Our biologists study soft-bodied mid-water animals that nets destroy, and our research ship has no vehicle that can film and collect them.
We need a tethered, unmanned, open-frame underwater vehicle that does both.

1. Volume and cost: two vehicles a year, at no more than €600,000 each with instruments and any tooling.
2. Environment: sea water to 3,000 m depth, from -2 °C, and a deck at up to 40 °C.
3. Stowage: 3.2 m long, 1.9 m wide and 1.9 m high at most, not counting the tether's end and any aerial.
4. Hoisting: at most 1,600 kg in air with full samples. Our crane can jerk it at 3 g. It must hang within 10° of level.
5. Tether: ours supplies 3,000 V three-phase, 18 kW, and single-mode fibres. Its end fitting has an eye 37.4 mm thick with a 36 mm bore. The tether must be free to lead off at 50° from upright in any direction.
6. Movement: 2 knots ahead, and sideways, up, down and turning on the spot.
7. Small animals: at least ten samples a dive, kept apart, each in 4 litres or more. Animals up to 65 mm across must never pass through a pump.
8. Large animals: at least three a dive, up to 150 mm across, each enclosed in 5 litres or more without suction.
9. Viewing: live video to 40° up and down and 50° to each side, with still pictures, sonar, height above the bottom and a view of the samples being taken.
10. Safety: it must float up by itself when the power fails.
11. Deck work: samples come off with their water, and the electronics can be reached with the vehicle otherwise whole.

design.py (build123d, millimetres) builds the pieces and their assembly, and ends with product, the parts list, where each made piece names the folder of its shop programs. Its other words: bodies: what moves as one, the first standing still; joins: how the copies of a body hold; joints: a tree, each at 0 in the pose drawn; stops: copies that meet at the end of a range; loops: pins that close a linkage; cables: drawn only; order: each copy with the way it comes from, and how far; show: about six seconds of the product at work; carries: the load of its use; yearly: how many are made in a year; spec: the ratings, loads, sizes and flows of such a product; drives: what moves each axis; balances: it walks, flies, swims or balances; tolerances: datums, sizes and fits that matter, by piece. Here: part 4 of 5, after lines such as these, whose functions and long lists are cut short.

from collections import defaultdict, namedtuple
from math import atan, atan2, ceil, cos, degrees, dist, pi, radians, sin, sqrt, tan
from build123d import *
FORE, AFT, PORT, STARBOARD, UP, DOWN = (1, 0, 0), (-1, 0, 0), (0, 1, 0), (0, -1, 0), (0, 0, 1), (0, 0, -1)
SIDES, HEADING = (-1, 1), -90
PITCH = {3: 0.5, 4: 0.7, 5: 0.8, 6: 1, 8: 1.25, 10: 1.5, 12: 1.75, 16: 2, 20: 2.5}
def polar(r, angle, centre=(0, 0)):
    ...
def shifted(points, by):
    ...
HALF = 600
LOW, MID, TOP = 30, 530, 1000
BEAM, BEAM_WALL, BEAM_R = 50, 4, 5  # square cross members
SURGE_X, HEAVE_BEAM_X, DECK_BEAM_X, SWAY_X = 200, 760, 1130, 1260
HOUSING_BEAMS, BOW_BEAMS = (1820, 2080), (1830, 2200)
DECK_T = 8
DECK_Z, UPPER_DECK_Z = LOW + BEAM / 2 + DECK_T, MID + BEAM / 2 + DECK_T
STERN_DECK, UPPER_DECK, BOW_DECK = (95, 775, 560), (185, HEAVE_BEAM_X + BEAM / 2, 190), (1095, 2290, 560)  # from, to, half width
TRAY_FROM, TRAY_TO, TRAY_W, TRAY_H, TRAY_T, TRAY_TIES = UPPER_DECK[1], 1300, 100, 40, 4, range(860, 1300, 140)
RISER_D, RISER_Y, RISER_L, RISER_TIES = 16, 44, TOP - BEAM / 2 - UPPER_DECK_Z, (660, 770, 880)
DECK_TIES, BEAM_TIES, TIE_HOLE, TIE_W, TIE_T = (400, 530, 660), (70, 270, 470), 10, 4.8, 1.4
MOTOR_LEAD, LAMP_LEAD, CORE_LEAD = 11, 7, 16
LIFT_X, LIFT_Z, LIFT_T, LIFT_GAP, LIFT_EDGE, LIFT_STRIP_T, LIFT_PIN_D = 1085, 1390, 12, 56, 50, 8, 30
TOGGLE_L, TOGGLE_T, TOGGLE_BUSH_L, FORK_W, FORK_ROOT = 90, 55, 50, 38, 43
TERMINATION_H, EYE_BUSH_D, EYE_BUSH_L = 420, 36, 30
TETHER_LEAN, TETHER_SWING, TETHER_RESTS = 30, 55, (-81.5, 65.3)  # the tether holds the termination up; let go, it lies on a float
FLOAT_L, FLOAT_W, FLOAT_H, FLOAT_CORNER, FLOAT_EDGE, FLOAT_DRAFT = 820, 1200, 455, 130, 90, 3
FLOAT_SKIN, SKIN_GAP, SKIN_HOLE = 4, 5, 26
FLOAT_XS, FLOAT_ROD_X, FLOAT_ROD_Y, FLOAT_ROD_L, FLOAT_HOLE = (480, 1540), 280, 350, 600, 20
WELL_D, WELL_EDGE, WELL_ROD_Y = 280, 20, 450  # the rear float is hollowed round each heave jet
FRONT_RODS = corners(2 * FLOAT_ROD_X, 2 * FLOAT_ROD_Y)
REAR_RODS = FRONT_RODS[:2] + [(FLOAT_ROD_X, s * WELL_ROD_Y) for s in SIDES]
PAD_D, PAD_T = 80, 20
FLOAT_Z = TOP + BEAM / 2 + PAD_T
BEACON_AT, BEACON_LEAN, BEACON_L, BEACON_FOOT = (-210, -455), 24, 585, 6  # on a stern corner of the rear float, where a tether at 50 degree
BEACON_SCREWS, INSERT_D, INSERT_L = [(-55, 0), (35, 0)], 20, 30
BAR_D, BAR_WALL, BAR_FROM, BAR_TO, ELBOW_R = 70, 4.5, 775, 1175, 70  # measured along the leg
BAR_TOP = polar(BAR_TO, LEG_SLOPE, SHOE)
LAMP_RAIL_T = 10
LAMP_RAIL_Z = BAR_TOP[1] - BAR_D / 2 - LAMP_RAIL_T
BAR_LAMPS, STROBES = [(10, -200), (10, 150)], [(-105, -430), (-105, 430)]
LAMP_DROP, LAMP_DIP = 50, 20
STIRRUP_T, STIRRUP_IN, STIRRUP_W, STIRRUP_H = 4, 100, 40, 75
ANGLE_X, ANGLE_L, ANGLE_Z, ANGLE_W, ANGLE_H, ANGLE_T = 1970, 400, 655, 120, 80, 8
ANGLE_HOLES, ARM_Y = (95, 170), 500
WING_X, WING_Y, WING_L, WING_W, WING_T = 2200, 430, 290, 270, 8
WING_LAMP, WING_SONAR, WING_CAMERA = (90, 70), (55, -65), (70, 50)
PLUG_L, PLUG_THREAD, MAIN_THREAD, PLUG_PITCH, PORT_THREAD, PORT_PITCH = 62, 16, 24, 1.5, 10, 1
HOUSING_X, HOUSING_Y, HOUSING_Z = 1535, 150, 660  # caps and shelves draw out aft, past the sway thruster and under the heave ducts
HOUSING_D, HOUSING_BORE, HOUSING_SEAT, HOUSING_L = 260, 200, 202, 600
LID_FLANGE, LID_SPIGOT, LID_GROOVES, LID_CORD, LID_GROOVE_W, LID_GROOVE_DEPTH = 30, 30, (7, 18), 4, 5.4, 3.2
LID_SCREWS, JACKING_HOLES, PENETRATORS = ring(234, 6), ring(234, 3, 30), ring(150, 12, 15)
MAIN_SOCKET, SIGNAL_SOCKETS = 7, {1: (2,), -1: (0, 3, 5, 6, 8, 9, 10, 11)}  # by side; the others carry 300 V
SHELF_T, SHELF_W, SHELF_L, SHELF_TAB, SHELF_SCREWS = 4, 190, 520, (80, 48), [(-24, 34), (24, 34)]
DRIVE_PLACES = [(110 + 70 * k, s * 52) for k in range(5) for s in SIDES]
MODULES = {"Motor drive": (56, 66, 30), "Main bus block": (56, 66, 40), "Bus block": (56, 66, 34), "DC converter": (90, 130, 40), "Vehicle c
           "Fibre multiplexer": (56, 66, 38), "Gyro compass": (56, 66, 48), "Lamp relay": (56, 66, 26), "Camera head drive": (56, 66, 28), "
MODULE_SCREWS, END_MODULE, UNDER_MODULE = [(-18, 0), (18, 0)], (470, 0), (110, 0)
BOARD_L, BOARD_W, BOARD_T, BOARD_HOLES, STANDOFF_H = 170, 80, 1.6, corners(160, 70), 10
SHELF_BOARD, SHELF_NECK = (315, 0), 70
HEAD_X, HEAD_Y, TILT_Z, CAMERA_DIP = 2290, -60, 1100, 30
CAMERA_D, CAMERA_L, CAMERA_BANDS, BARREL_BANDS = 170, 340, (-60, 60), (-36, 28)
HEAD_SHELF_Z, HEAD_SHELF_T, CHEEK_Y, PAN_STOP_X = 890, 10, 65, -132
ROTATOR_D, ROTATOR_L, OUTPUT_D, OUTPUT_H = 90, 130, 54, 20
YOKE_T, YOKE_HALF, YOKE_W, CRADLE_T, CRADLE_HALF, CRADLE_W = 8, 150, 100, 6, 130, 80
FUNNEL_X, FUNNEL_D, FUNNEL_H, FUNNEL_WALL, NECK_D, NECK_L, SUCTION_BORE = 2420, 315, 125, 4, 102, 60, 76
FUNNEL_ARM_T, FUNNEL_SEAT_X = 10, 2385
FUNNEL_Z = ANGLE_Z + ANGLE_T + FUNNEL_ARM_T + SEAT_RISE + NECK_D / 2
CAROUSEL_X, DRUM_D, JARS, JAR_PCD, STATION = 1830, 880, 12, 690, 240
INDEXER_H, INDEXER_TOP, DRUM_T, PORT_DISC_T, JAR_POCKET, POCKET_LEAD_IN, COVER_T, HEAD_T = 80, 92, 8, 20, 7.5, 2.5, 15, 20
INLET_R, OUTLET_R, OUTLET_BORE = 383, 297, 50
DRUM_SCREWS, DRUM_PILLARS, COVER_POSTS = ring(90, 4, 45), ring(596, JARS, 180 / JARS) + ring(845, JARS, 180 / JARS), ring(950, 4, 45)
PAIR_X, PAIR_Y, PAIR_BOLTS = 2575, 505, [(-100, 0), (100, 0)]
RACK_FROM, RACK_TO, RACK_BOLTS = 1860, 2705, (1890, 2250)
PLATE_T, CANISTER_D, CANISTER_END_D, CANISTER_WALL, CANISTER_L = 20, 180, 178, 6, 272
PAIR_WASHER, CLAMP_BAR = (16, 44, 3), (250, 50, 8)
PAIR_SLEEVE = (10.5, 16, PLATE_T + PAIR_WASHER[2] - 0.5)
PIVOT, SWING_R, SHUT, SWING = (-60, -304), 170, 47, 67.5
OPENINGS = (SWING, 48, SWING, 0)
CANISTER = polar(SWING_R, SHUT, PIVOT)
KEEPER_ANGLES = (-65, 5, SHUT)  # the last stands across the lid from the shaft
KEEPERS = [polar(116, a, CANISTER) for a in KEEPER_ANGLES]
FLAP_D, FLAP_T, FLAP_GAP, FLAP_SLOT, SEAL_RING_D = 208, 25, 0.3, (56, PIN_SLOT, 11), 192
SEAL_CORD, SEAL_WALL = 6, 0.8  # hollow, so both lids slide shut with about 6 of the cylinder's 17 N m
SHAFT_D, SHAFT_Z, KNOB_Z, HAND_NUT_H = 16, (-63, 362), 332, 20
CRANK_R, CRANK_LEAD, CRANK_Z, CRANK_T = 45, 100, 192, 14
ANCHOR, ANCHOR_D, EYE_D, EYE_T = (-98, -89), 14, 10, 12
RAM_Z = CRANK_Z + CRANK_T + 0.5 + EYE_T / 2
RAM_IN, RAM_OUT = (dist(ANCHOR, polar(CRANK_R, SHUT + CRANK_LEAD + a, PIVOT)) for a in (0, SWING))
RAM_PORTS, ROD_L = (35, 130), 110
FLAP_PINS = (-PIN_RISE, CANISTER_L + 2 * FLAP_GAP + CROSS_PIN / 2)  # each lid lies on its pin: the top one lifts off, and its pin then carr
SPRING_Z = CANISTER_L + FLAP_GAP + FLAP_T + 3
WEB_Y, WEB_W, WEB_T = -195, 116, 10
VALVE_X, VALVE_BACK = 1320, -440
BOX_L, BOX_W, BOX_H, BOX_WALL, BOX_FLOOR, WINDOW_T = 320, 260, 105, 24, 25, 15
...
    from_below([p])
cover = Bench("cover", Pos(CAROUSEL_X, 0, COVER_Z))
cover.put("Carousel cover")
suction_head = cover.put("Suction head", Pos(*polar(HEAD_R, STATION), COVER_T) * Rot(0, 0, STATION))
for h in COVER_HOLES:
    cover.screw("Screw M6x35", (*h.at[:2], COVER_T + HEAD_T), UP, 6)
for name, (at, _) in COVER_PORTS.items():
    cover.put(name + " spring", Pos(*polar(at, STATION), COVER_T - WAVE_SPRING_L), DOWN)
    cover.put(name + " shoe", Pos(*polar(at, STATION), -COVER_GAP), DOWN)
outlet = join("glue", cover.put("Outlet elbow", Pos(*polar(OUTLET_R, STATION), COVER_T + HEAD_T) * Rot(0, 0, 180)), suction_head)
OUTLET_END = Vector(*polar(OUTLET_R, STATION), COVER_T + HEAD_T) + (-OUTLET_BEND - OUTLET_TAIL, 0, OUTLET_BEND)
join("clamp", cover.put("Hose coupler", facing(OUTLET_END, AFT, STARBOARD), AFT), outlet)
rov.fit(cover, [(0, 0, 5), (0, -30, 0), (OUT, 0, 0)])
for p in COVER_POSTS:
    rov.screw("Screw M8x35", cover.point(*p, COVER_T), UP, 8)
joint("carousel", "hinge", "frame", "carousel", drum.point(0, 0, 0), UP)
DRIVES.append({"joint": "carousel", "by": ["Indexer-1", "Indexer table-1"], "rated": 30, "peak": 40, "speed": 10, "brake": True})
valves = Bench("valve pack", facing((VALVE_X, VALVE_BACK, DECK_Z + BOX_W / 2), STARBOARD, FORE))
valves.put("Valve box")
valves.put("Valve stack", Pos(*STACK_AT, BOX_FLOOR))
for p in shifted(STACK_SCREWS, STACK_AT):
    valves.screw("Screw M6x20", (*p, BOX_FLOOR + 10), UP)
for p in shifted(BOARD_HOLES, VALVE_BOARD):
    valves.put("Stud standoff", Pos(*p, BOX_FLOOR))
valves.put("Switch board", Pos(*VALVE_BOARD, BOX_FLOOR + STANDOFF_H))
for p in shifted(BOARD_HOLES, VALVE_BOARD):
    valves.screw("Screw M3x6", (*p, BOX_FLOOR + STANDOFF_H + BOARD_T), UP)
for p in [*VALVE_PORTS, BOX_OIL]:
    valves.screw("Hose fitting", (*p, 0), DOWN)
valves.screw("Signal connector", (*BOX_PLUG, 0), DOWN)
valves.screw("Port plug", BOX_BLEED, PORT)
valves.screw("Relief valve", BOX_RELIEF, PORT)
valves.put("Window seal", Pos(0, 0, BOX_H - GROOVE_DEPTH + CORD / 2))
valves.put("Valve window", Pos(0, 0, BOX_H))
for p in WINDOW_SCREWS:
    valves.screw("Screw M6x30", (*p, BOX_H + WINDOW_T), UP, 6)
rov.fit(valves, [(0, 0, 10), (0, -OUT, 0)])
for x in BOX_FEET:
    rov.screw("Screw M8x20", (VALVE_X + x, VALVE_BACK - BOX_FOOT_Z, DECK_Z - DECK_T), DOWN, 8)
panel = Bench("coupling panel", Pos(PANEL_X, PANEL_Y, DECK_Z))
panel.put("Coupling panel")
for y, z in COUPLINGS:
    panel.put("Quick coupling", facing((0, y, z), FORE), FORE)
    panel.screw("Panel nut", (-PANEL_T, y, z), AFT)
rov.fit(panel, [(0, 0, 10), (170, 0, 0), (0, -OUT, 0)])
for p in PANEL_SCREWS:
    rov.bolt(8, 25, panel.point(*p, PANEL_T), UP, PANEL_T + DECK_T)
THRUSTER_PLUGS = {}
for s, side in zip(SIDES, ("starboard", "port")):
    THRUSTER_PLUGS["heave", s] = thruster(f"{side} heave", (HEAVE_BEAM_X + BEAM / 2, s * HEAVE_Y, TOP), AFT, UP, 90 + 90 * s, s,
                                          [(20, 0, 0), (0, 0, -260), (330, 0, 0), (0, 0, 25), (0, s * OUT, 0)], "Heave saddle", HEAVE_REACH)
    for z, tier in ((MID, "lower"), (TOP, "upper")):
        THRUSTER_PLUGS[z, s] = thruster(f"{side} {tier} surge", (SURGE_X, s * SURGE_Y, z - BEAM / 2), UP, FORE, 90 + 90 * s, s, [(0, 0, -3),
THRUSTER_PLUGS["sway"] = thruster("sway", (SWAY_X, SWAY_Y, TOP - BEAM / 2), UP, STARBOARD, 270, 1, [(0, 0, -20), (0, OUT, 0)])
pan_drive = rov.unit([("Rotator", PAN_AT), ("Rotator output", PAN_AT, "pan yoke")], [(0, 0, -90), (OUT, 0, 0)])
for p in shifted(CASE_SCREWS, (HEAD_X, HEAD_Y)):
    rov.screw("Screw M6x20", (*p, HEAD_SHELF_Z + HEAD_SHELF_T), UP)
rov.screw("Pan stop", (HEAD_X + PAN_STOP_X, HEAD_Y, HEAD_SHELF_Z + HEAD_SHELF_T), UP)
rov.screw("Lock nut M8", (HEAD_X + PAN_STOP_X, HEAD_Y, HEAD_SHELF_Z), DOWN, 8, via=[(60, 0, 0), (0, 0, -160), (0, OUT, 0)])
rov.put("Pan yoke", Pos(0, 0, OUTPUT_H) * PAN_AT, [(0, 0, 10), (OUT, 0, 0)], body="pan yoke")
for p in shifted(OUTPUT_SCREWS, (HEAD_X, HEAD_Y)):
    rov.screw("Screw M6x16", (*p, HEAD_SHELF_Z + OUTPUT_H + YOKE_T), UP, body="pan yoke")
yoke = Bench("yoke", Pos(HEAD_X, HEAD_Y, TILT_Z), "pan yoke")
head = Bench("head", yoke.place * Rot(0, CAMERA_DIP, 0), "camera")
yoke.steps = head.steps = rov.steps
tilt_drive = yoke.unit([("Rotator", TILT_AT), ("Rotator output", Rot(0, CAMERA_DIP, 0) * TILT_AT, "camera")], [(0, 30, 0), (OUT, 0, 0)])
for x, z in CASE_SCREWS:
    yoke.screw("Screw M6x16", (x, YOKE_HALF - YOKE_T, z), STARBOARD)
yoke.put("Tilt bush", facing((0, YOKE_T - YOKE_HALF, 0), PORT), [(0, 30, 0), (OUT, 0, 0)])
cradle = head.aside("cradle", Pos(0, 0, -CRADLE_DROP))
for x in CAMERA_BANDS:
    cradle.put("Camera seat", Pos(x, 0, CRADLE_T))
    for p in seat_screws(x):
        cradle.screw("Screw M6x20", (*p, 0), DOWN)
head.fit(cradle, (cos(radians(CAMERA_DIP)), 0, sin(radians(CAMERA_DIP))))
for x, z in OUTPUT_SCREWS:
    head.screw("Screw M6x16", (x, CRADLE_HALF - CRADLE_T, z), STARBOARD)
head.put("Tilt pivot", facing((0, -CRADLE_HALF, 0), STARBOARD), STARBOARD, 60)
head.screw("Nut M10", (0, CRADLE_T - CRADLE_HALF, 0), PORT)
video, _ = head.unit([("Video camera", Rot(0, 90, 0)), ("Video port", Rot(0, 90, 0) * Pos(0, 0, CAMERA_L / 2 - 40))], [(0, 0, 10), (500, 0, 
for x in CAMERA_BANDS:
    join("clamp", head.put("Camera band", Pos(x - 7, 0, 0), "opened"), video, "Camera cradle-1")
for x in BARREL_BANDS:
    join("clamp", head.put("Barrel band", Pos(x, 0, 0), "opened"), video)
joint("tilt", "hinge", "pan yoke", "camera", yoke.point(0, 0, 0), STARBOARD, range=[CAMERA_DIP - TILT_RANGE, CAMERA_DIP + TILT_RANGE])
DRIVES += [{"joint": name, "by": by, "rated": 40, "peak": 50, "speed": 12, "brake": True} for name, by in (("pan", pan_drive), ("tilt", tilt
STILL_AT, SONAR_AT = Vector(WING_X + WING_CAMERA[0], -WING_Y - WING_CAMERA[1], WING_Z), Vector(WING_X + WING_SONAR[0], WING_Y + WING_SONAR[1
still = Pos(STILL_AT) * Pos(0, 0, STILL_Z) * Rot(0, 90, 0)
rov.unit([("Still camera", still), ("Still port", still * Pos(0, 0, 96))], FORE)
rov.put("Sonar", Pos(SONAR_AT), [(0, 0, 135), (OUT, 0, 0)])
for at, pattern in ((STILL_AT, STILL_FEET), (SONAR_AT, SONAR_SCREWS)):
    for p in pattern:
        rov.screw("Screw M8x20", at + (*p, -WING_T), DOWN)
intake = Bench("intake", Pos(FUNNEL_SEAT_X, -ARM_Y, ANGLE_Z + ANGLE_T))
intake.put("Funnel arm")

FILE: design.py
intake.put("Funnel seat", Pos(0, 0, FUNNEL_ARM_T))
for p in seat_screws(0):
    intake.screw("Screw M6x25", (*p, 0), DOWN, 6)
NECK_Z = FUNNEL_Z - ANGLE_Z - ANGLE_T
neck = intake.put("Funnel neck", facing((FUNNEL_X - NECK_L - FUNNEL_SEAT_X, 0, NECK_Z), FORE))
join("glue", intake.put("Funnel", facing((FUNNEL_X + FUNNEL_H - FUNNEL_SEAT_X, 0, NECK_Z), AFT), FORE), neck)
join("clamp", intake.put("Funnel band", Pos(-7, 0, NECK_Z), "opened"), neck, "Funnel arm-1")
rov.fit(intake, FORE, OUT)
rov.screw("Bolt M8x30", (ANGLE_X + ANGLE_HOLES[1], -ARM_Y, ANGLE_Z), DOWN, via=[(100, 0, 0), (0, -OUT, 0)])
rov.put("Lock nut M8", Pos(ANGLE_X + ANGLE_HOLES[1], -ARM_Y, ANGLE_Z + ANGLE_T + FUNNEL_ARM_T), [(0, 0, 200), (0, -OUT, 0)])


# ---- Lamps and strobes
def lamp(piece, at, hangs, dip, grip):
    """A lamp in its stirrup, bolted through so much plate or, with none, into a post. Gives a point behind its plug, and the plug's end."""
    at, out = Vector(at), Vector(DOWN if hangs else UP)
    bench = Bench(f"light {len(AT['Lamp stirrup']) + 1}") if grip else rov
    bench.put("Lamp stirrup", facing(at, out, FORE), FORE)
    bench.screw(f"Bolt M8x{5 * ceil((STIRRUP_T + grip + 12) / 5)}" if grip else "Screw M8x20", at + out * STIRRUP_T, out)
    pivot = at + out * STIRRUP_H
    aim = Pos(pivot) * Rot(0, 90 + dip, 0)
    bench.unit([(piece, aim), (piece + " glass", aim * Pos(0, 0, 56))], FORE, 200)
    for s in SIDES:
        bench.screw("Screw M6x16", pivot + (0, s * (STIRRUP_IN / 2 + STIRRUP_T), 0), (0, s, 0))
    if grip:
        rov.fit(bench, [out * (grip + 22), (230, 0, 0), (0, -OUT, 0) if grip > 12 else (OUT, 0, 0)])
        rov.screw("Lock nut M8", at - out * grip, -out, 8, via=[(0, -OUT, OUT)] if grip > 12 else None)
    return [(aim * Pos(0, 0, -60 - STUB - back)).position for back in (55, 0)]


LAMP_X = ANGLE_X + ANGLE_HOLES[0]
BAR_PLUGS = [lamp("Lamp", (BAR_TOP[0] + x, y, LAMP_RAIL_Z - LAMP_DROP), True, LAMP_DIP, 0) for x, y in BAR_LAMPS]
STROBE_PLUGS = [lamp("Strobe", (BAR_TOP[0] + x, y, LAMP_RAIL_Z), True, LAMP_DIP, LAMP_RAIL_T) for x, y in STROBES]
WING_PLUG = lamp("Lamp", (WING_X + WING_LAMP[0], WING_Y + WING_LAMP[1], WING_Z), False, LAMP_DIP / 2, WING_T)
LOW_PLUGS = [lamp("Lamp", (LAMP_X, -ARM_Y, ANGLE_Z), True, 0, ANGLE_T + FUNNEL_ARM_T), lamp("Lamp", (LAMP_X, ARM_Y, ANGLE_Z + ANGLE_T), False, 0, ANGLE_T)]


# ---- Canister samplers
def sampler_drive(one, n, opening):
    """Shaft, crank and cylinder of sampler n. Gives the shaft and the cylinder's place."""
    lids, barrel, piston = f"lids {n}", f"cylinder {n}", f"piston {n}"
    pivot = Pos(*PIVOT, 0) * Rot(0, 0, SHUT + opening)
    eye = polar(CRANK_R, SHUT + CRANK_LEAD + opening, PIVOT)
    aim = Rot(0, 0, degrees(atan2(eye[1] - ANCHOR[1], eye[0] - ANCHOR[0])))
    spindle = one.aside("shaft", pivot, lids)
    shaft = spindle.put("Lid shaft")
    spindle.put("Lid crank", Pos(0, 0, CRANK_Z) * Rot(0, 0, CRANK_LEAD))
    across = Vector(*polar(1, CRANK_LEAD - 90))
    join("press", spindle.put("Crank pin", facing(Vector(0, 0, CRANK_Z + CRANK_T / 2) - across * CRANK_W / 2, across), across), shaft)
    one.fit(spindle)
    ram = one.unit([("Lid cylinder", Pos(*ANCHOR, RAM_Z) * aim, barrel), ("Lid piston", Pos(*eye, RAM_Z) * aim, piston)])
    one.put("Crank screw", Pos(*eye, CRANK_Z + CRANK_T), body=lids)
    stroke = [RAM_IN - dist(ANCHOR, eye), RAM_OUT - dist(ANCHOR, eye)]
    joint(lids, "hinge", "frame", lids, one.point(*PIVOT, PLATE_T), UP)  # the piston's stroke bounds this hinge and the next
    joint(barrel, "hinge", "frame", barrel, one.point(*ANCHOR, RAM_Z), UP)
    joint(piston, "slide", barrel, piston, one.point(*eye, RAM_Z), (one.point(*eye, 0) - one.point(*ANCHOR, 0)).normalized(), range=stroke)
    LOOPS.append({"between": [piston, lids], "at": stood(one.point(*eye, RAM_Z)), "axis": UP})
    STOPS.extend({"joint": piston, "at": end, "between": ram} for end in stroke)
    DRIVES.append({"joint": piston, "by": ram, "rated": 450, "peak": 600, "speed": 25})
    return shaft, pivot, one.aside("cylinder", Pos(*ANCHOR, RAM_Z) * aim)


def sampler_lids(one, n, plates, shaft, pivot):
    lids, along = f"lids {n}", (pivot * Pos(1, 0, 0)).position - pivot.position
    post = one.put("Cylinder post", Pos(*ANCHOR, 0))
    for _, z, _ in ANCHOR_GROOVES:
        join("snap", one.put("Post clip", Pos(*ANCHOR, z), AFT, 90), post)
    pin = lambda z: join("press", one.put("Lid pin", pivot * facing((-25, 0, z), FORE), -along, 80, lids), shaft)
    pin(FLAP_PINS[1])
    for z, out, top, plate in zip((0, CANISTER_L), (DOWN, UP), (-FLAP_GAP, CANISTER_L + FLAP_GAP + FLAP_T), plates):
        flip = Rot(90 - 90 * out[2], 0, 0)
        join("glue", one.put("Lid seal", Pos(*CANISTER, z) * flip * Pos(0, 0, SEAL_CORD / 2 - SEAL_GROOVE[1]), out), plate)
        one.put("Canister lid", Pos(0, 0, top) * pivot * Rot(180, 0, 0), out, body=lids)
        one.put("Lid plug", Pos(0, 0, z) * pivot * flip * Pos(SWING_R, 0, FLAP_GAP + FLAP_T), out, 60, lids)
    pin(FLAP_PINS[0])
    join("press", one.put("Shaft cap", Pos(*PIVOT, SHAFT_Z[0]), DOWN, body=lids), shaft)
    one.put("Washer M16", Pos(*PIVOT, SPRING_Z - WASHER[16][2]), body=lids)
    one.put("Lid spring", Pos(*PIVOT, SPRING_Z), body=lids)
    one.put("Hand nut", Pos(*PIVOT, KNOB_Z), body=lids)
    one.put("Cap nut", Pos(*PIVOT, KNOB_Z + HAND_NUT_H), body=lids)
    for p, a in zip(KEEPERS, KEEPER_ANGLES):
        one.screw("Lock nut M8", (*p, PLATE_T), UP, 8, via=[(*polar(400, a), 0)])  # only snug; it holds the lower keeper while the upper one is off
        one.put("Tie rod", Pos(*p, (CANISTER_L + TIE_ROD_L) / 2))
        one.put("Lid keeper", Pos(*p, CANISTER_L))
        one.put("Lid keeper", Pos(*p, 0) * Rot(180, 0, 0), DOWN)


TIE_ROD_L, RAMS = 310, []
for k, s in enumerate(SIDES):
    sleeved("Rack arm", Pos(RACK_MIDDLE, s * PAIR_Y, DECK_Z + BEAM / 2), RACK_HOLES, FORE, OUT)
    for x in RACK_BOLTS:
        rov.screw("Bolt M10x80", (x, s * PAIR_Y, DECK_Z + BEAM), UP, 10)
        rov.screw("Lock nut M10", (x, s * PAIR_Y, DECK_Z - DECK_T), DOWN, 10)
    pair = Bench(f"sampler pair {k + 1}", Pos(PAIR_X, s * PAIR_Y, DECK_Z + BEAM))
    twins = {2 * k + 1 + j: pair.aside(f"sampler {j + 1}", Rot(0, 0, 180 * j)) for j in (0, 1)}
    floor_plate, bonded, drives = pair.put("Sampler bottom plate"), [], {}
    roof = pair.aside("top", Pos(0, 0, CANISTER_L - PLATE_T))
    roof_plate = roof.put("Sampler top plate")
    for p in both([PIVOT]):
        pair.put("Shaft bush", Pos(*p, BUSH_SEAT[1]) * Rot(180, 0, 0), DOWN)
        roof.put("Shaft bush", Pos(*p, PLATE_T - BUSH_SEAT[1]))
    for n, one in twins.items():
        one.steps = pair.steps
        bonded += [one.put("Canister tube", Pos(*CANISTER, 0)), one.put("Sampler web", facing((PIVOT[0] - WEB_T / 2, WEB_Y, CANISTER_L / 2), FORE, PORT))]
        drives[n] = sampler_drive(one, n, OPENINGS[n - 1])
    for p in PAIR_BOLTS:
        pair.put("Pair washer", Pos(*p, PLATE_T))
        pair.put("Pair sleeve", Pos(*p, 0))
    pair.put("Clamp bar", Pos(0, 0, PAIR_SLEEVE[2]))
    pair.fit(roof)
    for plate in (floor_plate, roof_plate):
        join("glue", plate, *bonded)
    for n, one in twins.items():
        sampler_lids(one, n, (floor_plate, roof_plate), *drives[n][:2])
        RAMS.append(drives[n][2])
    rov.fit(pair, [(0, 0, 80), (OUT, 0, 0)])
    for p in PAIR_BOLTS:
        rov.screw("Bolt M10x100", pair.point(*p, PAIR_SLEEVE[2] + CLAMP_BAR[2]), UP, 10)
        rov.screw("Lock nut M10", pair.point(*p, -BEAM), DOWN, 10)


# ---- Lift point and floats
def lift_pin(centre, head, body):
    at = facing(Vector(centre) + Vector(head) * LIFT_GRIP / 2, head, UP)
    pin = rov.put("Lift pin", at, head, 140, body)
    rov.screw("Lift nut", (at * Pos(0, 0, LIFT_SHOULDER)).position, -Vector(head), 20, body)
    join("press", rov.put("Safety pin", at * facing((-15, 0, LIFT_PIN_HOLES[0].at[2]), FORE), body=body), pin)


TOGGLE_AT, EYE_AT = (LIFT_X, 0, LIFT_Z), (LIFT_X, 0, LIFT_Z + TOGGLE_L)
link = Bench("toggle", Pos(TOGGLE_AT), "tether toggle")
toggle = link.put("Lift toggle")
join("press", link.put("Toggle bush", facing((-TOGGLE_BUSH_L / 2, 0, 0), FORE), FORE, 80), toggle)
rov.fit(link)
lift_pin(TOGGLE_AT, FORE, "frame")
skins, FLOAT_TOP = [], FLOAT_Z + FLOAT_H
ROD_TOP = FLOAT_TOP + PAD_T + 28
for x, name, pattern, inserts in zip(FLOAT_XS, ("Rear float", "Float"), (REAR_RODS, FRONT_RODS), (shifted(BEACON_SCREWS, BEACON_AT), [])):
    rods, way_in = shifted(pattern, (x, 0)), [(0, 0, 130), (8 if x > LIFT_X else -8, 0, 0), (0, 0, 800)]
    for p in rods:
        rov.put("Float pad", Pos(*p, FLOAT_Z - PAD_T))
    buoy = Bench(name.lower(), Pos(x, 0, FLOAT_Z))
    foam = buoy.put(name + " foam")
    join("glue", buoy.put("Trim foam", way=DOWN), foam)
    for p in inserts:
        join("glue", buoy.put("Foam insert", Pos(*p, FLOAT_H - FLOAT_SKIN - INSERT_L)), foam)
    rov.fit(buoy, way_in)
    skins.append(rov.put(name + " skin", buoy.place, way_in))
    for p in rods:
        rov.put("Float pad", Pos(*p, FLOAT_TOP))
        rov.put("Float rod", Pos(*p, ROD_TOP), UP, 700)
        outboard = OUT if p[1] > 0 else -OUT
        via = [(-OUT, -outboard, 0)] if p[0] == SURGE_X else [(0, 0, -15), (250, 0, 0)] * (p[0] == SWAY_X) + [(0, outboard, 0)]
        rov.screw("Lock nut M16", (*p, TOP - BEAM / 2), DOWN, 16, via=via)
        rov.screw("Lock nut M16", (*p, FLOAT_TOP + PAD_T), UP, 16)
BEACON_BASE = Vector(FLOAT_XS[0] + BEACON_AT[0], BEACON_AT[1], FLOAT_TOP)
rov.put("Beacon", Pos(BEACON_BASE))
for p in BEACON_SCREWS:
    rov.screw("Nylon patch bolt M8x35", BEACON_BASE + (*p, BEACON_FOOT), UP, 8, via=[(0, -OUT, 0)])  # a liquid lock would crack the skin
tether_end = Bench("tether end", Pos(EYE_AT) * Rot(0, TETHER_LEAN, 0), "tether eye")
termination = tether_end.put("Tether termination")
join("press", tether_end.put("Eye bush", facing((0, -EYE_BUSH_L / 2, 0), PORT), PORT, 60), termination)
rov.fit(tether_end)
lift_pin(EYE_AT, STARBOARD, "tether toggle")  # this one draws out with the floats on
joint("tether toggle", "hinge", "frame", "tether toggle", TOGGLE_AT, FORE, range=[-TETHER_SWING, TETHER_SWING], holds_by="load")
joint("tether eye", "hinge", "tether toggle", "tether eye", EYE_AT, PORT, range=[rest - TETHER_LEAN for rest in TETHER_RESTS], holds_by="load")
STOPS.extend({"joint": "tether eye", "at": rest - TETHER_LEAN, "between": [termination, skin]} for rest, skin in zip(TETHER_RESTS, skins))

# ---- Ties that hold the leads to the frame and the light bar
for k, s in enumerate(SIDES):
    for x in [1390] * (s > 0) + [1480, 1680]:
        join("tie", rov.put("Rail tie", facing((x, s * HALF, TOP), FORE, (0, -4 * s, -3)), "tied"), top_rails[k])
    for along in (815, 890):
        join("tie", rov.put("Bar tie", facing(on_leg(s, along), LEG_WAY, PORT) * Rot(0, 0, 90 + 11 * s), "tied"), f"Light bar side-{k + 1}")
    for z in RISER_TIES:
        join("tie", rov.put("Riser tie", Pos(HEAVE_BEAM_X, s * RISER_Y, z), "tied"), risers[k])
    for x in DECK_TIES:
        join("tie", rov.put("Deck tie", facing((x, s * (UPPER_DECK[2] - MOTOR_LEAD), UPPER_DECK_Z), FORE, PORT), "tied"), upper_deck)
for x in TRAY_TIES:
    join("tie", rov.put("Tray tie", facing((x, 0, UPPER_DECK_Z), FORE, PORT), "tied"), tray)
for y in BEAM_TIES:
    join("tie", rov.put("Beam tie", facing((SWAY_X + BEAM / 2, y, TOP), PORT, UP), "tied"), BEAMS[SWAY_X, TOP])
CORE_TIE = Vector(LIFT_X - LIFT_GRIP / 2, 0, TOP + LIFT_WINDOW_Z)
join("tie", rov.put("Core tie", facing(CORE_TIE, UP, PORT), "tied"), lift_plates[0])


# ======== Cables and hoses
def lead_from(can, k, d, turn_x, *rest, **more):
    """A lead from socket k of a housing, which runs aft to turn_x first; None keeps a coordinate."""
    points = [can.point(*PENETRATORS[k], -LID_FLANGE - PLUG_L)]
    for p in ((turn_x, None, None), *rest):
        points.append(Vector(*[old if new is None else new for old, new in zip(points[-1], p)]))
    lead(d, points[::-1], **more)


def on_tray(y, d, to_x):
    """The corners of a lead that lies in this lane of the tray, going aft."""
    return [(x, y, UPPER_DECK_Z + d / 2) for x in (TRAY_TO + 15, to_x)]


# ---- Tether and power
LANE_Y, TRANSFORMER_PLUGS_X = 240, TRANSFORMER_X + 230 + STUB
PLUGS_X, TRANSFORMER_PLUGS, JUNCTION_PLUGS = JUNCTION_X + 180 + STUB, DECK_Z + 290, UPPER_DECK_Z + 60
lead(24, [*[tether_end.point(0, 0, TERMINATION_H + z) for z in (0, 90)], (1650, 20, 1990), (2050, 130, 2040), (2270, 220, 2010)], "#cfd05a plastic", ("tether eye", "frame"), 8)  # it runs on to the ship
lead(CORE_LEAD, [tether_end.point(-55, 0, 110), tether_end.point(-190, 0, 110), (975, 0, 1340), *[CORE_TIE + (-CORE_LEAD / 2, 0, z) for z in (80, -70)],
                 (740, 0, UPPER_DECK_Z + 130), (PLUGS_X, 0, UPPER_DECK_Z + 130)], "#cfd05a plastic", ("tether eye", "frame"))
lead(14, [(PLUGS_X, -60, JUNCTION_PLUGS), (830, -60, JUNCTION_PLUGS), (830, -60, TRANSFORMER_PLUGS), (TRANSFORMER_PLUGS_X, -60, TRANSFORMER_PLUGS)])
UNDER_TRAY = UPPER_DECK_Z - TRAY_H
lead_from(drive_can, MAIN_SOCKET, 20, 1405, (TRAY_TO + 20, 25, UNDER_TRAY + 10), (950, None, None), (780, 60, TRANSFORMER_PLUGS), (TRANSFORMER_PLUGS_X, None, None))
lead_from(control_can, MAIN_SOCKET, 8, 1405, *on_tray(-27, 8, 840), (790, 0, JUNCTION_PLUGS), (740, None, None), (700, 60, None), (PLUGS_X, None, None))
for k, x in ((3, 1395), (2, 1372)):
    lead_from(drive_can, k, 10, x, (None, -HOUSING_Y - PENETRATORS[k][0], None), (HOUSING_X - LID_FLANGE - PLUG_L, None, None))

# ---- Earth: from the tether's earth core in the junction box to the frame's stud, and on; motors and lamps have a core in their leads
STUD_TOP = Vector(*EARTH_STUD, UPPER_DECK_Z + 17)
for run in ([(STUD_TOP.X, -110, UPPER_DECK_Z + 130), (JUNCTION_X + 195, -110, UPPER_DECK_Z + 130)],
            [(STUD_TOP.X, -100, UPPER_DECK_Z + 70), (STUD_TOP.X, -130, TRANSFORMER_PLUGS), (TRANSFORMER_X + 245, -130, TRANSFORMER_PLUGS)],
            *[[(740, y / 2, UPPER_DECK_Z + 75), (790, y / 2, UPPER_DECK_Z + 75), *on_tray(y, 6, 840)[::-1], *[(x, s * HOUSING_Y, HOUSING_Z) for x in (1365, HOUSING_X - LID_FLANGE - 7.6)]]
              for s, y in zip(SIDES, (-35, 30))]):
    lead(6, [STUD_TOP, STUD_TOP + (0, 0, 58), *run], "green-yellow plastic")

# ---- Motors: no lead has slack enough, from its last tie, to reach a propeller
for k, turn_x, tier, s in ((0, 1385, TOP, 1), (11, 1400, MID, 1), (5, 1385, TOP, -1), (6, 1410, MID, -1)):
    end, lane = THRUSTER_PLUGS[tier, s], MOTOR_LEAD * (1.5 if tier == MID else 0.5)
    lead_from(drive_can, k, MOTOR_LEAD, turn_x, *on_tray(s * lane, MOTOR_LEAD, 720 + lane), (None, s * (UPPER_DECK[2] - 2 * MOTOR_LEAD + lane), None),
              (end.X + 60, None, None), (end.X, s * LANE_Y, None if tier == MID else 680), (None, None, end.Z), end)
for k, s in zip((4, 1), SIDES):
    end = THRUSTER_PLUGS["heave", s]
    lead_from(drive_can, k, MOTOR_LEAD, 1360, *on_tray(s * RISER_Y, MOTOR_LEAD, HEAVE_BEAM_X + (RISER_D + MOTOR_LEAD) / 2), (None, None, RISER_TIES[-1] + 40),
              (end.X, s * 110, 1030), (None, None, end.Z), end)
end = THRUSTER_PLUGS["sway"]
lead_from(drive_can, 10, MOTOR_LEAD, 1400, (end.X, end.Y, None), end)
PACK_X, PACK_Y = BOW_UNITS["Hydraulic pack"][0][0]
lead_from(drive_can, 9, 10, 1400, (PACK_X, PACK_Y + 30, 530), (None, None, DECK_Z + 360 + STUB))
lead_from(drive_can, 8, 10, 1400, (None, None, 480), (PUMP_AT[0], -110, 420), (None, None, DECK_Z + 90), (None, PUMP_AT[1] + 50 + STUB, None))


# ---- Lamps, cameras and sensors
def under_rail(k, s, lane, to_x, *rest):
    """A lead that is tied along the inside of a top rail; to port it crosses on the sway beam."""
    y = s * (560 - 9 * lane)
    across = [(None, -60 - 9 * lane, 920), (SWAY_X + (BEAM + LAMP_LEAD) / 2, None, None), (None, None, TOP + LAMP_LEAD * (lane - 2)), (None, y - 2, None),
              (1330, None, None), (1380, y, 955)]
    lead_from(control_can, k, LAMP_LEAD, 1405 if k in SIGNAL_SOCKETS[-1] else 1413, *(across if s > 0 else [(None, y, 900), (1445, y, 955)]), (to_x, None, None), *rest)


for s, k, strobe, bar_lamp in zip(SIDES, (4, 1), STROBE_PLUGS, BAR_PLUGS):
    for lane, tail in enumerate(([(2170, s * 520, 1365), *strobe], [(2190, s * 500, 1270), (2210, bar_lamp[0].Y + s * 80, 1330), *bar_lamp])):
        under_rail(k, s, lane, 2020, (None, s * (550 - 9 * lane), 1052), (2130, s * (596 - 9 * lane), None), (2235, None, None), (2316, None, 1252), *tail)
under_rail(4, -1, 2, 1715, (None, -ARM_Y, LOW_PLUGS[0][0].Z), LOW_PLUGS[0][1])
under_rail(1, 1, 4, 1860, (None, ARM_Y, LOW_PLUGS[1][0].Z), LOW_PLUGS[1][1])
under_rail(1, 1, 2, 2005, (None, WING_PLUG[0].Y, 1100), *WING_PLUG)
under_rail(0, 1, 3, 1990, (None, 430, 1215), (SONAR_AT.X, SONAR_AT.Y, None), (None, None, WING_Z + 136 + STUB))
end = (still * Pos(-20, 0, -80 - STUB)).position
under_rail(5, -1, 3, 2005, (None, end.Y, end.Z), end)
WINDOW_Z = HOUSING_Z + HANGER_WINDOW[0][1]
lead_from(control_can, 11, 7, 1345, (None, -160, WINDOW_Z - 15), (2215, None, None), (None, -130, 670), (HEAD_X, HEAD_Y, None), (None, None, HEAD_SHELF_Z - ROTATOR_L - STUB))
end = yoke.point(0, YOKE_HALF + ROTATOR_L + STUB, 0)
lead_from(control_can, 11, 7, 1335, (None, -140, WINDOW_Z), (2000, None, None), (None, -60, 1260), (2140, 200, 1300), (end.X, end.Y + 40, 1240), (None, None, end.Z), end,
          bodies=["pan yoke"] * 5 + ["frame"])

lead_from(control_can, 6, 9, 1355, (None, -165, WINDOW_Z + 12), (1990, None, None), (None, -220, 1330), (2130, -150, 1400), head.point(CAMERA_PLUG, 0, 200),
          head.point(CAMERA_PLUG, 0, CAMERA_D / 2 - 2 + STUB), bodies=["camera"] * 3 + ["frame"])
end = valves.point(*BOX_PLUG, -PLUG_L)
lead_from(control_can, 10, 8, 1380, (end.X, end.Y + 35, 555), (None, None, end.Z), end)
end = Vector(*JAR_CAMERA_AT, DECK_Z + JAR_CAMERA_H + 18 + STUB)
lead_from(control_can, 8, 7, 1410, (None, -380, None), (end.X, end.Y, 500), end)
lead_from(control_can, 9, 7, 1415, (*BOW_UNITS["Altimeter"][0][0], 450), (None, None, DECK_Z + 140 + STUB))

# ---- Inside the housings and the valve pack
OUTPUTS, BOARD_SUPPLY, BOARD_BUS, TERMINAL_H = [(-40 + 21 * k, -32) for k in range(6)], (-66, 30), (-63, -32), STANDOFF_H + BOARD_T
LOOM_Z, UNDER_Z, SOCKET_X = 70, 55, 14 - LID_FLANGE - LID_SPIGOT


def loom(shelf, k, place, height, d=5, finish="grey plastic"):
    """The multicore lead from socket k, through the cap, to a terminal on the shelf."""
    y, z = PENETRATORS[k]
    side = 62 if y > 0 else -62
    lane = (14 + 3 * k) * (1 if place[1] > 0 else -1)
    points = [(SOCKET_X, y, z), (20, y, z), *[(38, side, 0)] * (z < 0), (56, lane, LOOM_Z), (*place, LOOM_Z), (*place, SHELF_T + height)]
    lead(d, [shelf.point(*p) for p in points], finish, bend=3.1)


def beneath(shelf, name, supply, bus):
    """Plus, return and data for the module under a shelf; they pass beside the shelf's neck."""
    for k, ((x, y, z), colour) in enumerate(((supply, "red"), (supply, "black"), (bus, "grey"))):
        y, side, end = y + 3 * (k - 1), 47 + 3 * k, UNDER_MODULE[0] + 5 * k
        points = [(x, y, z), (x, y, 60), (60, side, 60), (60, side, -UNDER_Z), (end, 0, -UNDER_Z), (end, 0, -MODULES[name][2])]
        lead(2.5, [shelf.point(*p) for p in points], colour + " plastic")


def jumper(bench, a, b, over):
    """A pair of cores, plus and return."""
    for s, colour in zip(SIDES, ("red", "black")):
        lead(2.5, [bench.point(x, y + 2 * s, z) for x, y, z in (a, (*a[:2], over + 1.5 * s), (*b[:2], over + 1.5 * s), b)], colour + " plastic")


def data(bench, a, b, over):
    lead(3, [bench.point(*p) for p in (a, (*a[:2], over), (*b[:2], over), b)], "grey plastic")


def terminal(name, place, along=0):
    return place[0] + along, place[1], SHELF_T + MODULES[name][2]


for k, place in zip((0, 4, 1, 5, 9, 6, 10, 8, 11), DRIVE_PLACES[1:]):
    loom(drive_shelf, k, place, MODULES["Motor drive"][2])
for k, along, d, colour in ((MAIN_SOCKET, -14, 7, "red"), (MAIN_SOCKET, -7, 7, "black"), (3, -1, 5, "grey")):
    loom(drive_shelf, k, terminal("Main bus block", DRIVE_PLACES[0], along)[:2], MODULES["Main bus block"][2], d, colour + " plastic")
loom(drive_shelf, 2, END_MODULE, MODULES["DC converter"][2])
chain = [("Main bus block", DRIVE_PLACES[0]), *[("Motor drive", DRIVE_PLACES[k]) for k in (1, 3, 2, 4, 5, 7, 6, 8, 9)], ("DC converter", END_MODULE)]
for k, unit in enumerate(chain[1:]):  # each has its own fuse and pair
    jumper(drive_shelf, terminal(*chain[0], 2 + 1.6 * k), terminal(*unit, -14), 50 + 1.5 * k)
for a, b in zip(chain[1:], chain[2:]):
    data(drive_shelf, terminal(*a, 15), terminal(*b, 8), 56)
beneath(drive_shelf, "Insulation monitor", terminal(*chain[0], 17), terminal(*chain[1], 8))
y, z = SHELF_SCREWS[0]
lead(2.5, [drive_shelf.point(*p) for p in ((SHELF_T + 6, y, z), (30, y, z), (60, -48, z), (60, -48, -UNDER_Z), (UNDER_MODULE[0] - 12, 0, -UNDER_Z),
                                           (UNDER_MODULE[0] - 12, 0, -MODULES["Insulation monitor"][2]))], "green-yellow plastic")
for k, name, place in ((MAIN_SOCKET, "Fibre multiplexer", 0), (1, "Lamp relay", 1), (4, "Lamp relay", 1), (2, "Lamp relay", 1), (3, "Bus block", 3), (10, "Bus block", 3)):
    loom(control_shelf, k, terminal(name, DRIVE_PLACES[place], 3 * (k % 5) - 8)[:2], MODULES[name][2])
for k, output in ((6, 0), (5, 1), (0, 3), (8, 4), (9, 5)):
    loom(control_shelf, k, shifted(OUTPUTS, SHELF_BOARD)[output], TERMINAL_H + 7)
beneath(control_shelf, "Camera head drive", terminal("Bus block", DRIVE_PLACES[3], -14), terminal("Bus block", DRIVE_PLACES[3], 5))
for x in (UNDER_MODULE[0] - 14, UNDER_MODULE[0] - 7):  # pan and tilt: two motor cores and three for the potentiometer each
    lead(5, [control_shelf.point(*p) for p in ((SOCKET_X, *PENETRATORS[11]), (20, *PENETRATORS[11]), (50, 20, -UNDER_Z), (x, 0, -UNDER_Z), (x, 0, -MODULES["Camera head drive"][2]))],
         "grey plastic")
for k in (1, 4):  # the still camera's shutter fires the strobes
    lead(3, [control_shelf.point(x, *PENETRATORS[n]) for x, n in ((SOCKET_X, 5), (16, 5), (16, k), (SOCKET_X, k))], "grey plastic")
for end in (terminal("Fibre multiplexer", DRIVE_PLACES[0], 14), terminal("Gyro compass", DRIVE_PLACES[2], 14), terminal("Vehicle computer", END_MODULE),
            (*shifted([BOARD_SUPPLY], SHELF_BOARD)[0], SHELF_T + TERMINAL_H)):
    jumper(control_shelf, terminal("Bus block", DRIVE_PLACES[3], 14), end, 65)
for k in (6, 5, 0, 8, 9):  # pictures, echoes and height
    loom(control_shelf, k, terminal("Fibre multiplexer", DRIVE_PLACES[0], k - 3)[:2], MODULES["Fibre multiplexer"][2], 3)
for end in (*[terminal(name, place, 9) for name, place in zip(("Fibre multiplexer", "Lamp relay", "Gyro compass", "Bus block"), DRIVE_PLACES)],
            (*shifted([BOARD_BUS], SHELF_BOARD)[0], SHELF_T + TERMINAL_H + 7)):
    data(control_shelf, terminal("Vehicle computer", END_MODULE, -20), end, 62)
x, _, z = terminal("Vehicle computer", END_MODULE, 25)
lead(2, [control_shelf.point(*p) for p in ((x, 0, z), (x, 0, 62), (SHELF_L + 8, 0, 62), (SHELF_L + 8, 0, 0), (HOUSING_L - 10, 0, 0))], "grey plastic")
VALVE_TERMINALS = BOX_FLOOR + TERMINAL_H
jumper(valves, (*BOX_PLUG, 14), (*shifted([BOARD_SUPPLY], VALVE_BOARD)[0], VALVE_TERMINALS), 75)
data(valves, (BOX_PLUG[0] + 3, BOX_PLUG[1], 14), (*shifted([BOARD_BUS], VALVE_BOARD)[0], VALVE_TERMINALS + 7), 68)
for k, p in enumerate(shifted(OUTPUTS[1:], VALVE_BOARD), 1):
    jumper(valves, (*p, VALVE_TERMINALS), (37 * (k - 2.5), STACK_AT[1], BOX_FLOOR + 50), 92)

# ---- Suction hoses: that from the funnel (PVC) is cemented into its sockets, that to the pump is clamped
x, y = polar(INLET_R, STATION, (CAROUSEL_X, 0))
lead(HOSE_D - 1, [(FUNNEL_X - 30, -ARM_Y, FUNNEL_Z), (2220, -ARM_Y, FUNNEL_Z), (x, y, FUNNEL_Z + 12), (x, y, COVER_Z + COVER_T + HEAD_T - SOCKET_DEPTH)], "black plastic", bend=3.1)
end = cover.point(*OUTLET_END)
lead(60, [end, (*PUMP_AT, end.Z), (*PUMP_AT, DECK_Z + PUMP_H)], bend=3.1)

# ---- Hydraulic hoses
VALVE_ENDS, HOSE_LANE = [valves.point(*p, -FITTING_L) for p in VALVE_PORTS], VALVE_BACK + 52
for j, s in enumerate(SIDES):
    a, x = VALVE_ENDS[j], PACK_X + 40 * s
    lead(8, [a, (a.X, -380, a.Z), (1150, -380, a.Z), (1150, 100, a.Z), (x, PACK_Y - 185, DECK_Z + 205), (x, PACK_Y - 140, DECK_Z + 205)])
    a = VALVE_ENDS[2 + j]
    lead(7, [a, (a.X, -355, a.Z), (1350 - 12 * j, -335, DECK_Z + 40), (1450 - 12 * j, s * 70, DECK_Z + 40), (CAROUSEL_X - 140, s * 70, DECK_Z + 40)])
COUPLING_ENDS = [(panel.point(-22, *p), panel.point(46, *p)) for p in COUPLINGS]
for k, (a, (back, front)) in enumerate(zip(VALVE_ENDS[:3:-1], COUPLING_ENDS)):
    lead(7, [a, (a.X, HOSE_LANE, a.Z), (1494 + 9 * (k % 2), HOSE_LANE + 9 * (k % 2), back.Z), (1494 + 9 * (k % 2), back.Y, back.Z), back])
    ram, x = RAMS[k // 2], RAM_PORTS[k % 2]
    middle, z = SIDES[k // 4] * PAIR_Y, 165 + 10 * (k % 2)
    lane = 2200 + 9 * k
    run = [front, (lane, front.Y, front.Z), *[(lane, -400, DECK_Z + 6), (lane, 200, DECK_Z + 6)] * (k > 3)]  # across on the deck, under the jars' way out
    mouth, loop = ram.point(x, -28, 0), ram.point(x, -58, 0)
    if k // 2 % 2:
        y = middle + 12 * SIDES[k % 2]
        run += [(2380, y, z), (loop.X - 50, y, z), (loop.X - 5, loop.Y - 65, z + 15), (loop.X, loop.Y - 60, loop.Z - 65)]
    else:
        run += [(loop.X - 30, loop.Y, 220)]
    lead(7, [*run, loop, mouth], "#d5dfe0 plastic")

# ---- Compensator and oil fill lines
TANK_OIL, VALVE_OIL = ((COMP_X, s * COMP_Y, DECK_Z + height) for s, (_, height) in zip(SIDES, COMPENSATORS.values()))
OIL_LANE = 480
lead(6, [TANK_OIL, (*TANK_OIL[:2], OIL_LANE), (JUNCTION_X + 120, -250, UPPER_DECK_Z + 140), (JUNCTION_X + 120, -170, UPPER_DECK_Z + 140)])
lead(6, [TANK_OIL, (*TANK_OIL[:2], OIL_LANE), *[(TRANSFORMER_X + TRANSFORMER_OIL, y, z) for y, z in ((-260, OIL_LANE), (-260, DECK_Z + 322), (-215, DECK_Z + 322))]])
end = valves.point(*BOX_OIL, -FITTING_L)
lead(6, [VALVE_OIL, (*VALVE_OIL[:2], 450), (760, -10, 450), *[(x, -10, UNDER_TRAY + 3) for x in (830, TRAY_TO)], (1350, -10, 480), (1350, -10, end.Z),
         (1350, -360, end.Z), (end.X, -360, end.Z), end])
for s, top, (back, _) in zip(SIDES, (TANK_OIL, VALVE_OIL), COUPLING_ENDS[-2:]):
    y = 4 * s - 25
    lead(6, [back, (1540, back.Y, back.Z), (1480, back.Y, 360), (1125 + 4 * s, back.Y, 360), (1125 + 4 * s, y, 420), (1080, y, UNDER_TRAY + 3), (830, y, UNDER_TRAY + 3),
             (780, y, OIL_LANE), (COMP_X + 60, y, OIL_LANE), (*top[:2], OIL_LANE), top])

# ---- Lines that keep the tether off the light bar and out of the gap between the floats
GUYS = [[Vector(1960, s * 400, ROD_TOP), Vector(BAR_TOP[0], s * 520, BAR_TOP[1] + BAR_D / 2 + 2)] for s in SIDES]
for s, guy in zip(SIDES, GUYS):
    lead(6, [(HOUSING_BEAMS[0], s * FLOAT_ROD_Y, ROD_TOP), *guy], "#c8d2c0 plastic")
for k in range(1, 5):
    lead(4, [a + (b - a) * k / 6 for a, b in GUYS], "#c8d2c0 plastic")
lead(8, [(HEAVE_BEAM_X, -WELL_ROD_Y, ROD_TOP), (420, -480, 1600), (620, -420, 1690), (1050, -400, 1680), (SWAY_X, -FLOAT_ROD_Y, ROD_TOP)], "#c8d2c0 plastic")


# ======== Pieces
ALLOY, SHEET_ALLOY, STAINLESS, ACETAL = "aluminium 6061-T6", "aluminium 5052-H32", "stainless steel 316", "acetal (POM)"
FRAME_PAINT, ANODISED = "#4f7076 paint", "#1d2226 anodised aluminium"
MOTOR_KIT = "frameless brushless motor 90 x 110 with Hall sensors, 300 V 1500 W, 8 N m"
PAIRED_BEARING = "angular-contact ball bearing 7203 B, 17 x 40 x 12, matched for light preload back to back"
ROTATOR = "oil-filled rotary actuator 24 V 20 W, self-locking worm 88:1, potentiometer, hard stops, 40 N m"
INDEXER = "hydraulic rotary indexing actuator, piston, ratchet and detent, 12 stations, 30 N m"
RAM = "double-acting hydraulic cylinder, bore 16, stroke 50, 30 bar, eyes with PTFE bushes"
VIDEO, STILL = "high-definition video camera in a 3,000 m housing, 24 V 20 W", "digital still camera in a 3,000 m housing, 24 V 10 W"
LAMP, STROBE = "deep-sea discharge lamp with ballast, 300 V 150 W", "deep-sea strobe, 300 V 30 W"
FOAM = "syntactic foam block of cured, pressure-tested 150 slabs, bonded and cut to size, 0.48 g/cm3, 41 MPa"


def made(folder, material, finish):
    return {"folder": folder, "material": material, "finish": finish}


def bought(name, finish, material, **more):
    return {"bought": name, "finish": finish, "material": material, **more}


def standard(name):
    return bought(name, "stainless steel", STAINLESS)


def thread(outside, d, start, end, pitch=None):
    return {"male": outside, "d": d, "pitch": pitch or PITCH[d], "from": start, "to": end}


def male(d, start, end, pitch=None):
    return [thread(True, d, (0, 0, start), (0, 0, end), pitch)]


def female(points, d, start, end):
    return [thread(False, d, (*p, start), (*p, end)) for p in points]


def foot_threads(name):
    return female(FEET[name], 8, 0, FOOT_TAP)


LAMP_THREADS = [thread(False, 6, (0, s * STIRRUP_IN / 2, 0), (0, s * (STIRRUP_IN / 2 - 15), 0)) for s in SIDES]
PIECES = {
    "Bottom rail": made("bottom_rail", ALLOY, FRAME_PAINT),
    "Post": made("post", ALLOY, FRAME_PAINT),
    "Aft mid rail": made("aft_mid_rail", ALLOY, FRAME_PAINT),
    "Fore mid rail": made("fore_mid_rail", ALLOY, FRAME_PAINT),
    "Raked post": made("raked_post", ALLOY, FRAME_PAINT),
    "Bow diagonal": made("bow_diagonal", ALLOY, FRAME_PAINT),
    "Leg shoe": made("leg_shoe", ALLOY, FRAME_PAINT),
    "Top rail": made("top_rail", ALLOY, FRAME_PAINT),
    "Rail doubler": made("rail_doubler", ALLOY, FRAME_PAINT),
    "Rail collar": made("rail_collar", ALLOY, FRAME_PAINT),
    "Bow stay": made("bow_stay", ALLOY, FRAME_PAINT),
    "Light bar leg": made("light_bar_leg", ALLOY, FRAME_PAINT),
    "Side angle": made("side_angle", ALLOY, FRAME_PAINT),
    "Cross beam": made("cross_beam", ALLOY, FRAME_PAINT),
    "Surge beam": made("surge_beam", ALLOY, FRAME_PAINT),
    "Crush sleeve M8": made("crush_sleeve_m8", ALLOY, FRAME_PAINT),
    "Crush sleeve M16": made("crush_sleeve_m16", ALLOY, FRAME_PAINT),
    "Heave beam": made("heave_beam", ALLOY, FRAME_PAINT),
    "Sway beam": made("sway_beam", ALLOY, FRAME_PAINT),
    "Housing beam": made("housing_beam", ALLOY, FRAME_PAINT),
    "Crush sleeve M10": made("crush_sleeve_m10", ALLOY, FRAME_PAINT),
    "Lift plate": made("lift_plate", ALLOY, FRAME_PAINT),
    "Lift bottom strip": made("lift_bottom_strip", ALLOY, FRAME_PAINT),
    "Lift top strip": made("lift_top_strip", ALLOY, FRAME_PAINT),
    "Stern deck": made("stern_deck", ALLOY, FRAME_PAINT),
    "Upper deck": made("upper_deck", ALLOY, FRAME_PAINT),
    "Cable tray": made("cable_tray", ALLOY, FRAME_PAINT),
    "Cable riser": made("cable_riser", ALLOY, FRAME_PAINT),
    "Bow deck": made("bow_deck", ALLOY, FRAME_PAINT),
    "Wing shelf": made("wing_shelf", ALLOY, FRAME_PAINT),
    "Head cheek": made("head_cheek", ALLOY, FRAME_PAINT),
    "Head shelf": made("head_shelf", ALLOY, FRAME_PAINT),
    "Light bar top": made("light_bar_top", ALLOY, "black paint"),
    "Light bar side": made("light_bar_side", ALLOY, "black paint"),
    "Lamp rail": made("lamp_rail", ALLOY, "black paint"),
    "Lamp post": made("lamp_post", ALLOY, "black paint"),
    "Pressure housing": made("pressure_housing", ALLOY, ANODISED),
    "Connector cap": made("connector_cap", ALLOY, ANODISED),
    "Electronics shelf": made("electronics_shelf", SHEET_ALLOY, "aluminium"),
    "Heat rail": made("heat_rail", ALLOY, "aluminium"),
    "Shelf ring": made("shelf_ring", ACETAL, "white plastic"),
    "Blank cap": made("blank_cap", ALLOY, ANODISED),
    "Housing saddle": made("housing_saddle", ACETAL, "black plastic"),
    "Housing strap": made("housing_strap", STAINLESS, "stainless steel"),
    "Switch board": made("switch_board", "FR4", "green plastic"),
    "Roller post": made("roller_post", ALLOY, ANODISED),
    "Drum roller": made("drum_roller", ACETAL, "black plastic"),
    "Drum plate": made("drum_plate", ALLOY, ANODISED),
    "Drum pillar": made("drum_pillar", ALLOY, ANODISED),
    "Jar knob": made("jar_knob", ACETAL, "black plastic"),
    "Jar spring": made("jar_spring", "stainless steel 304", "stainless steel"),
    "Jar plunger": made("jar_plunger", STAINLESS, "stainless steel"),
    "Jar base": made("jar_base", "acrylic", "clear"),
    "Jar tube": made("jar_tube", "acrylic", "clear"),
    "Port disc": made("port_disc", "HDPE", "black plastic"),
    "Jar gasket": made("jar_gasket", "rubber NR", "black rubber"),
    "Strainer": made("strainer", "fabric", "white plastic"),
    "Cover post": made("cover_post", ALLOY, ANODISED),
    "Carousel cover": made("carousel_cover", "PVC", "dark grey plastic"),
    "Suction head": made("suction_head", "PVC", "dark grey plastic"),
    "Inlet shoe": made("inlet_shoe", ACETAL, "black plastic"),
    "Outlet shoe": made("outlet_shoe", ACETAL, "black plastic"),
    "Valve box": made("valve_box", ALLOY, ANODISED),
    "Valve window": made("valve_window", "acrylic", "clear"),
    "Coupling panel": made("coupling_panel", SHEET_ALLOY, ANODISED),
    "Motor housing": made("motor_housing", ALLOY, ANODISED),
    "Motor shaft": made("motor_shaft", STAINLESS, "stainless steel"),
    "Motor nose": made("motor_nose", ALLOY, ANODISED),
    "Bearing retainer": made("bearing_retainer", STAINLESS, "stainless steel"),
    "Motor tail": made("motor_tail", ALLOY, ANODISED),
    "Oil piston": made("oil_piston", ACETAL, "black plastic"),
    "Oil spring": made("oil_spring", "stainless steel 304", "stainless steel"),
    "Tail cap": made("tail_cap", ALLOY, ANODISED),
    "Duct": made("duct", "PA12", "black plastic"),
    "Hub sleeve": made("hub_sleeve", STAINLESS, "stainless steel"),
    "Left propeller": made("left_propeller", "PA12", "black plastic"),
    "Thruster saddle": made("thruster_saddle", ALLOY, ANODISED),
    "Heave saddle": made("heave_saddle", ALLOY, ANODISED),
    "Saddle cap": made("saddle_cap", ALLOY, ANODISED),
    "Right propeller": made("right_propeller", "PA12", "black plastic"),
    "Pan yoke": made("pan_yoke", SHEET_ALLOY, ANODISED),
    "Tilt bush": made("tilt_bush", ACETAL, "black plastic"),
    "Camera cradle": made("camera_cradle", SHEET_ALLOY, ANODISED),
    "Camera seat": made("camera_seat", ACETAL, "black plastic"),
    "Funnel arm": made("funnel_arm", ALLOY, ANODISED),
    "Funnel seat": made("funnel_seat", ACETAL, "black plastic"),
    "Funnel neck": made("funnel_neck", "acrylic", "clear"),
    "Funnel": made("funnel", "acrylic", "clear"),
    "Lamp stirrup": made("lamp_stirrup", STAINLESS, "stainless steel"),
    "Rack arm": made("rack_arm", ALLOY, FRAME_PAINT),
    "Sampler bottom plate": made("sampler_bottom_plate", "acrylic", "clear"),
    "Sampler top plate": made("sampler_top_plate", "acrylic", "clear"),
    "Shaft bush": made("shaft_bush", ACETAL, "white plastic"),
    "Canister tube": made("canister_tube", "acrylic", "clear"),
    "Sampler web": made("sampler_web", "acrylic", "clear"),
    "Clamp bar": made("clamp_bar", ALLOY, ANODISED),
    "Cylinder post": made("cylinder_post", STAINLESS, "stainless steel"),
    "Lid shaft": made("lid_shaft", STAINLESS, "stainless steel"),
    "Lid crank": made("lid_crank", STAINLESS, "stainless steel"),
    "Canister lid": made("canister_lid", "acrylic", "clear"),
    "Lid spring": made("lid_spring", "stainless steel 304", "stainless steel"),
    "Lid keeper": made("lid_keeper", ACETAL, "white plastic"),
    "Lift toggle": made("lift_toggle", STAINLESS, "stainless steel"),
    "Lift pin": made("lift_pin", STAINLESS, "stainless steel"),
    "Float pad": made("float_pad", ACETAL, "black plastic"),
    "Float skin": made("float_skin", "ASA", "#d9d514 plastic"),
    "Rear float skin": made("rear_float_skin", "ASA", "#d9d514 plastic"),
    "Weld elbow": bought("butt-weld elbow 70 x 4.5, 90 degrees, short radius", "black paint", ALLOY),
    "Top rail plug": bought("ribbed plug for a 30 bore, vented", "black plastic", "TPE"),
    "Rail plug": bought("ribbed tube plug 60 x 8, vented", "black plastic", "TPE"),
    "Cap seal": bought("ORING 195x4", "black rubber", "rubber NBR"),
    "Connector": bought("wet-mate bulkhead socket M16 with face O-ring, keyed plug and locking sleeve, 600 V, 25 A a contact, 600 bar", "black plastic", STAINLESS, grams=130, threads=male(PLUG_THREAD, 0, -14, PLUG_PITCH)),
    "Signal connector": bought("wet-mate bulkhead socket M16 with face O-ring and a smaller plug of another key, 60 V, two 25 A and ten signal contacts, 600 bar", "black plastic", STAINLESS, grams=110, threads=male(PLUG_THREAD, 0, -14, PLUG_PITCH)),
    "Power inlet": bought("bulkhead power socket M24 with face O-ring, keyed plug and locking sleeve, two poles, 600 V, 125 A a contact, 600 bar", "black plastic", STAINLESS, grams=300, threads=male(MAIN_THREAD, 0, -14, PLUG_PITCH)),
    "Optical penetrator": bought("optical bulkhead connector M24 with face O-ring, keyed plug and locking sleeve, four single-mode fibres, 600 bar", "stainless steel", STAINLESS, grams=220, threads=male(MAIN_THREAD, 0, -14, PLUG_PITCH)),
    "Bus block": bought("fused DC distribution block with leak probe and RS-485 terminals, 24 V 30 A", "dark grey plastic", "PBT-GF30", grams=300, threads=female(MODULE_SCREWS, 4, 0, 8)),
    "Main bus block": bought("fused DC distribution block with bus capacitor and leak probe, 400 V 125 A", "dark grey plastic", "PBT-GF30", grams=420, threads=female(MODULE_SCREWS, 4, 0, 8)),
    "Insulation monitor": bought("insulation monitor for an unearthed 300 V DC rail, RS-485", "dark grey plastic", "PBT-GF30", grams=160, threads=female(MODULE_SCREWS, 4, 0, 8)),
    "Motor drive": bought("brushless motor drive 400 V, 6 A, 12 A peak, Hall inputs, RS-485", "dark grey plastic", "PBT-GF30", grams=200, threads=female(MODULE_SCREWS, 4, 0, 8)),
    "DC converter": bought("DC converter 300 V to 24 V, 600 W", "dark grey plastic", "PBT-GF30", grams=700, threads=female(MODULE_SCREWS, 4, 0, 8)),
    "Heat putty": bought("thermal gap putty, 3.5 W/mK, non-curing", "grey plastic", "silicone"),
    "Saddle liner": bought("self-adhesive rubber strip 40 x 10, 50 Shore A, cut to length", "black rubber", "rubber EPDM"),
    "Strap sleeve": bought("polyether polyurethane tube 10 x 14, 95 Shore A, cut to length", "black plastic", "TPU"),
    "Port plug": bought("screw plug M10x1 with bonded seal", "stainless steel", STAINLESS, threads=male(PORT_THREAD, 0, -10, PORT_PITCH)),
    "Fibre multiplexer": bought("fibre multiplexer for video and data, 24 V 10 W", "dark grey plastic", "PBT-GF30", grams=250, threads=female(MODULE_SCREWS, 4, 0, 8)),
    "Lamp relay": bought("solid-state relay module, 8 x 400 V 2 A, RS-485", "dark grey plastic", "PBT-GF30", grams=180, threads=female(MODULE_SCREWS, 4, 0, 8)),
    "Camera head drive": bought("two-axis DC servo drive 24 V, two H-bridges of 3 A, two potentiometer inputs, RS-485", "dark grey plastic", "PBT-GF30", grams=150, threads=female(MODULE_SCREWS, 4, 0, 8)),
    "Gyro compass": bought("fibre gyro compass with tilt sensor, 24 V 5 W", "dark grey plastic", "PBT-GF30", grams=350, threads=female(MODULE_SCREWS, 4, 0, 8)),
    "Vehicle computer": bought("PC/104 vehicle computer with watchdog, 24 V 15 W", "dark grey plastic", "PBT-GF30", grams=500, threads=female(MODULE_SCREWS, 4, 0, 8)),
    "Standoff": bought("hexagon spacer M3 x 10, tapped through", "stainless steel", STAINLESS, threads=female([(0, 0)], 3, 0, STANDOFF_H)),
    "Depth gauge": bought("pressure sensor 400 bar, M10x1 with bonded seal", "stainless steel", STAINLESS, grams=80, threads=male(PORT_THREAD, 0, -10, PORT_PITCH)),
    "Transformer": bought("oil-filled subsea transformer with rectifier, 3000 V three-phase to 300 V DC, 18 kW, 100 A for 10 s, fused output", ANODISED, ALLOY, grams=140000),
    "Compensator": bought("spring-loaded oil compensator 2.5 l, 0.4 bar", "black plastic", ACETAL, grams=6000),
    "Tank compensator": bought("spring-loaded oil compensator 8 l with level indicator and relief valve", "black plastic", ACETAL, grams=14000),
    "Trim weight": bought("coated lead trim plate 200 x 150 x 20", "dark grey paint", "lead", grams=6700),
    "Anode": bought("bolt-on zinc hull anode 150 x 55", "zinc", "zinc"),
    "Junction box": bought("oil-filled tether junction box, 3 kV, with fibre splice tray", ANODISED, ALLOY, grams=28000, threads=foot_threads("Junction box")),
    "Hydraulic pack": bought("subsea hydraulic power pack with compensated tank, 300 V 750 W, 30 bar", ANODISED, ALLOY, grams=26000),
    "Suction pump": bought("suction pump with oil-filled brushless motor, 300 V 500 W", "black plastic", ALLOY, grams=7000),
    "Indexer": bought(INDEXER, ANODISED, ALLOY, grams=6000, threads=foot_threads("Indexer")),
    "Indexer table": bought(INDEXER, "stainless steel", STAINLESS, grams=2000, threads=female(DRUM_SCREWS, 8, INDEXER_TOP, INDEXER_TOP - FOOT_TAP)),
    "Altimeter": bought("acoustic altimeter 500 kHz, 24 V 3 W", ANODISED, ALLOY, grams=1200),
    "Jar camera": bought("miniature subsea camera on a stand, 110 degree lens in a ring of LEDs, 24 V 6 W", ANODISED, ALLOY, grams=720),
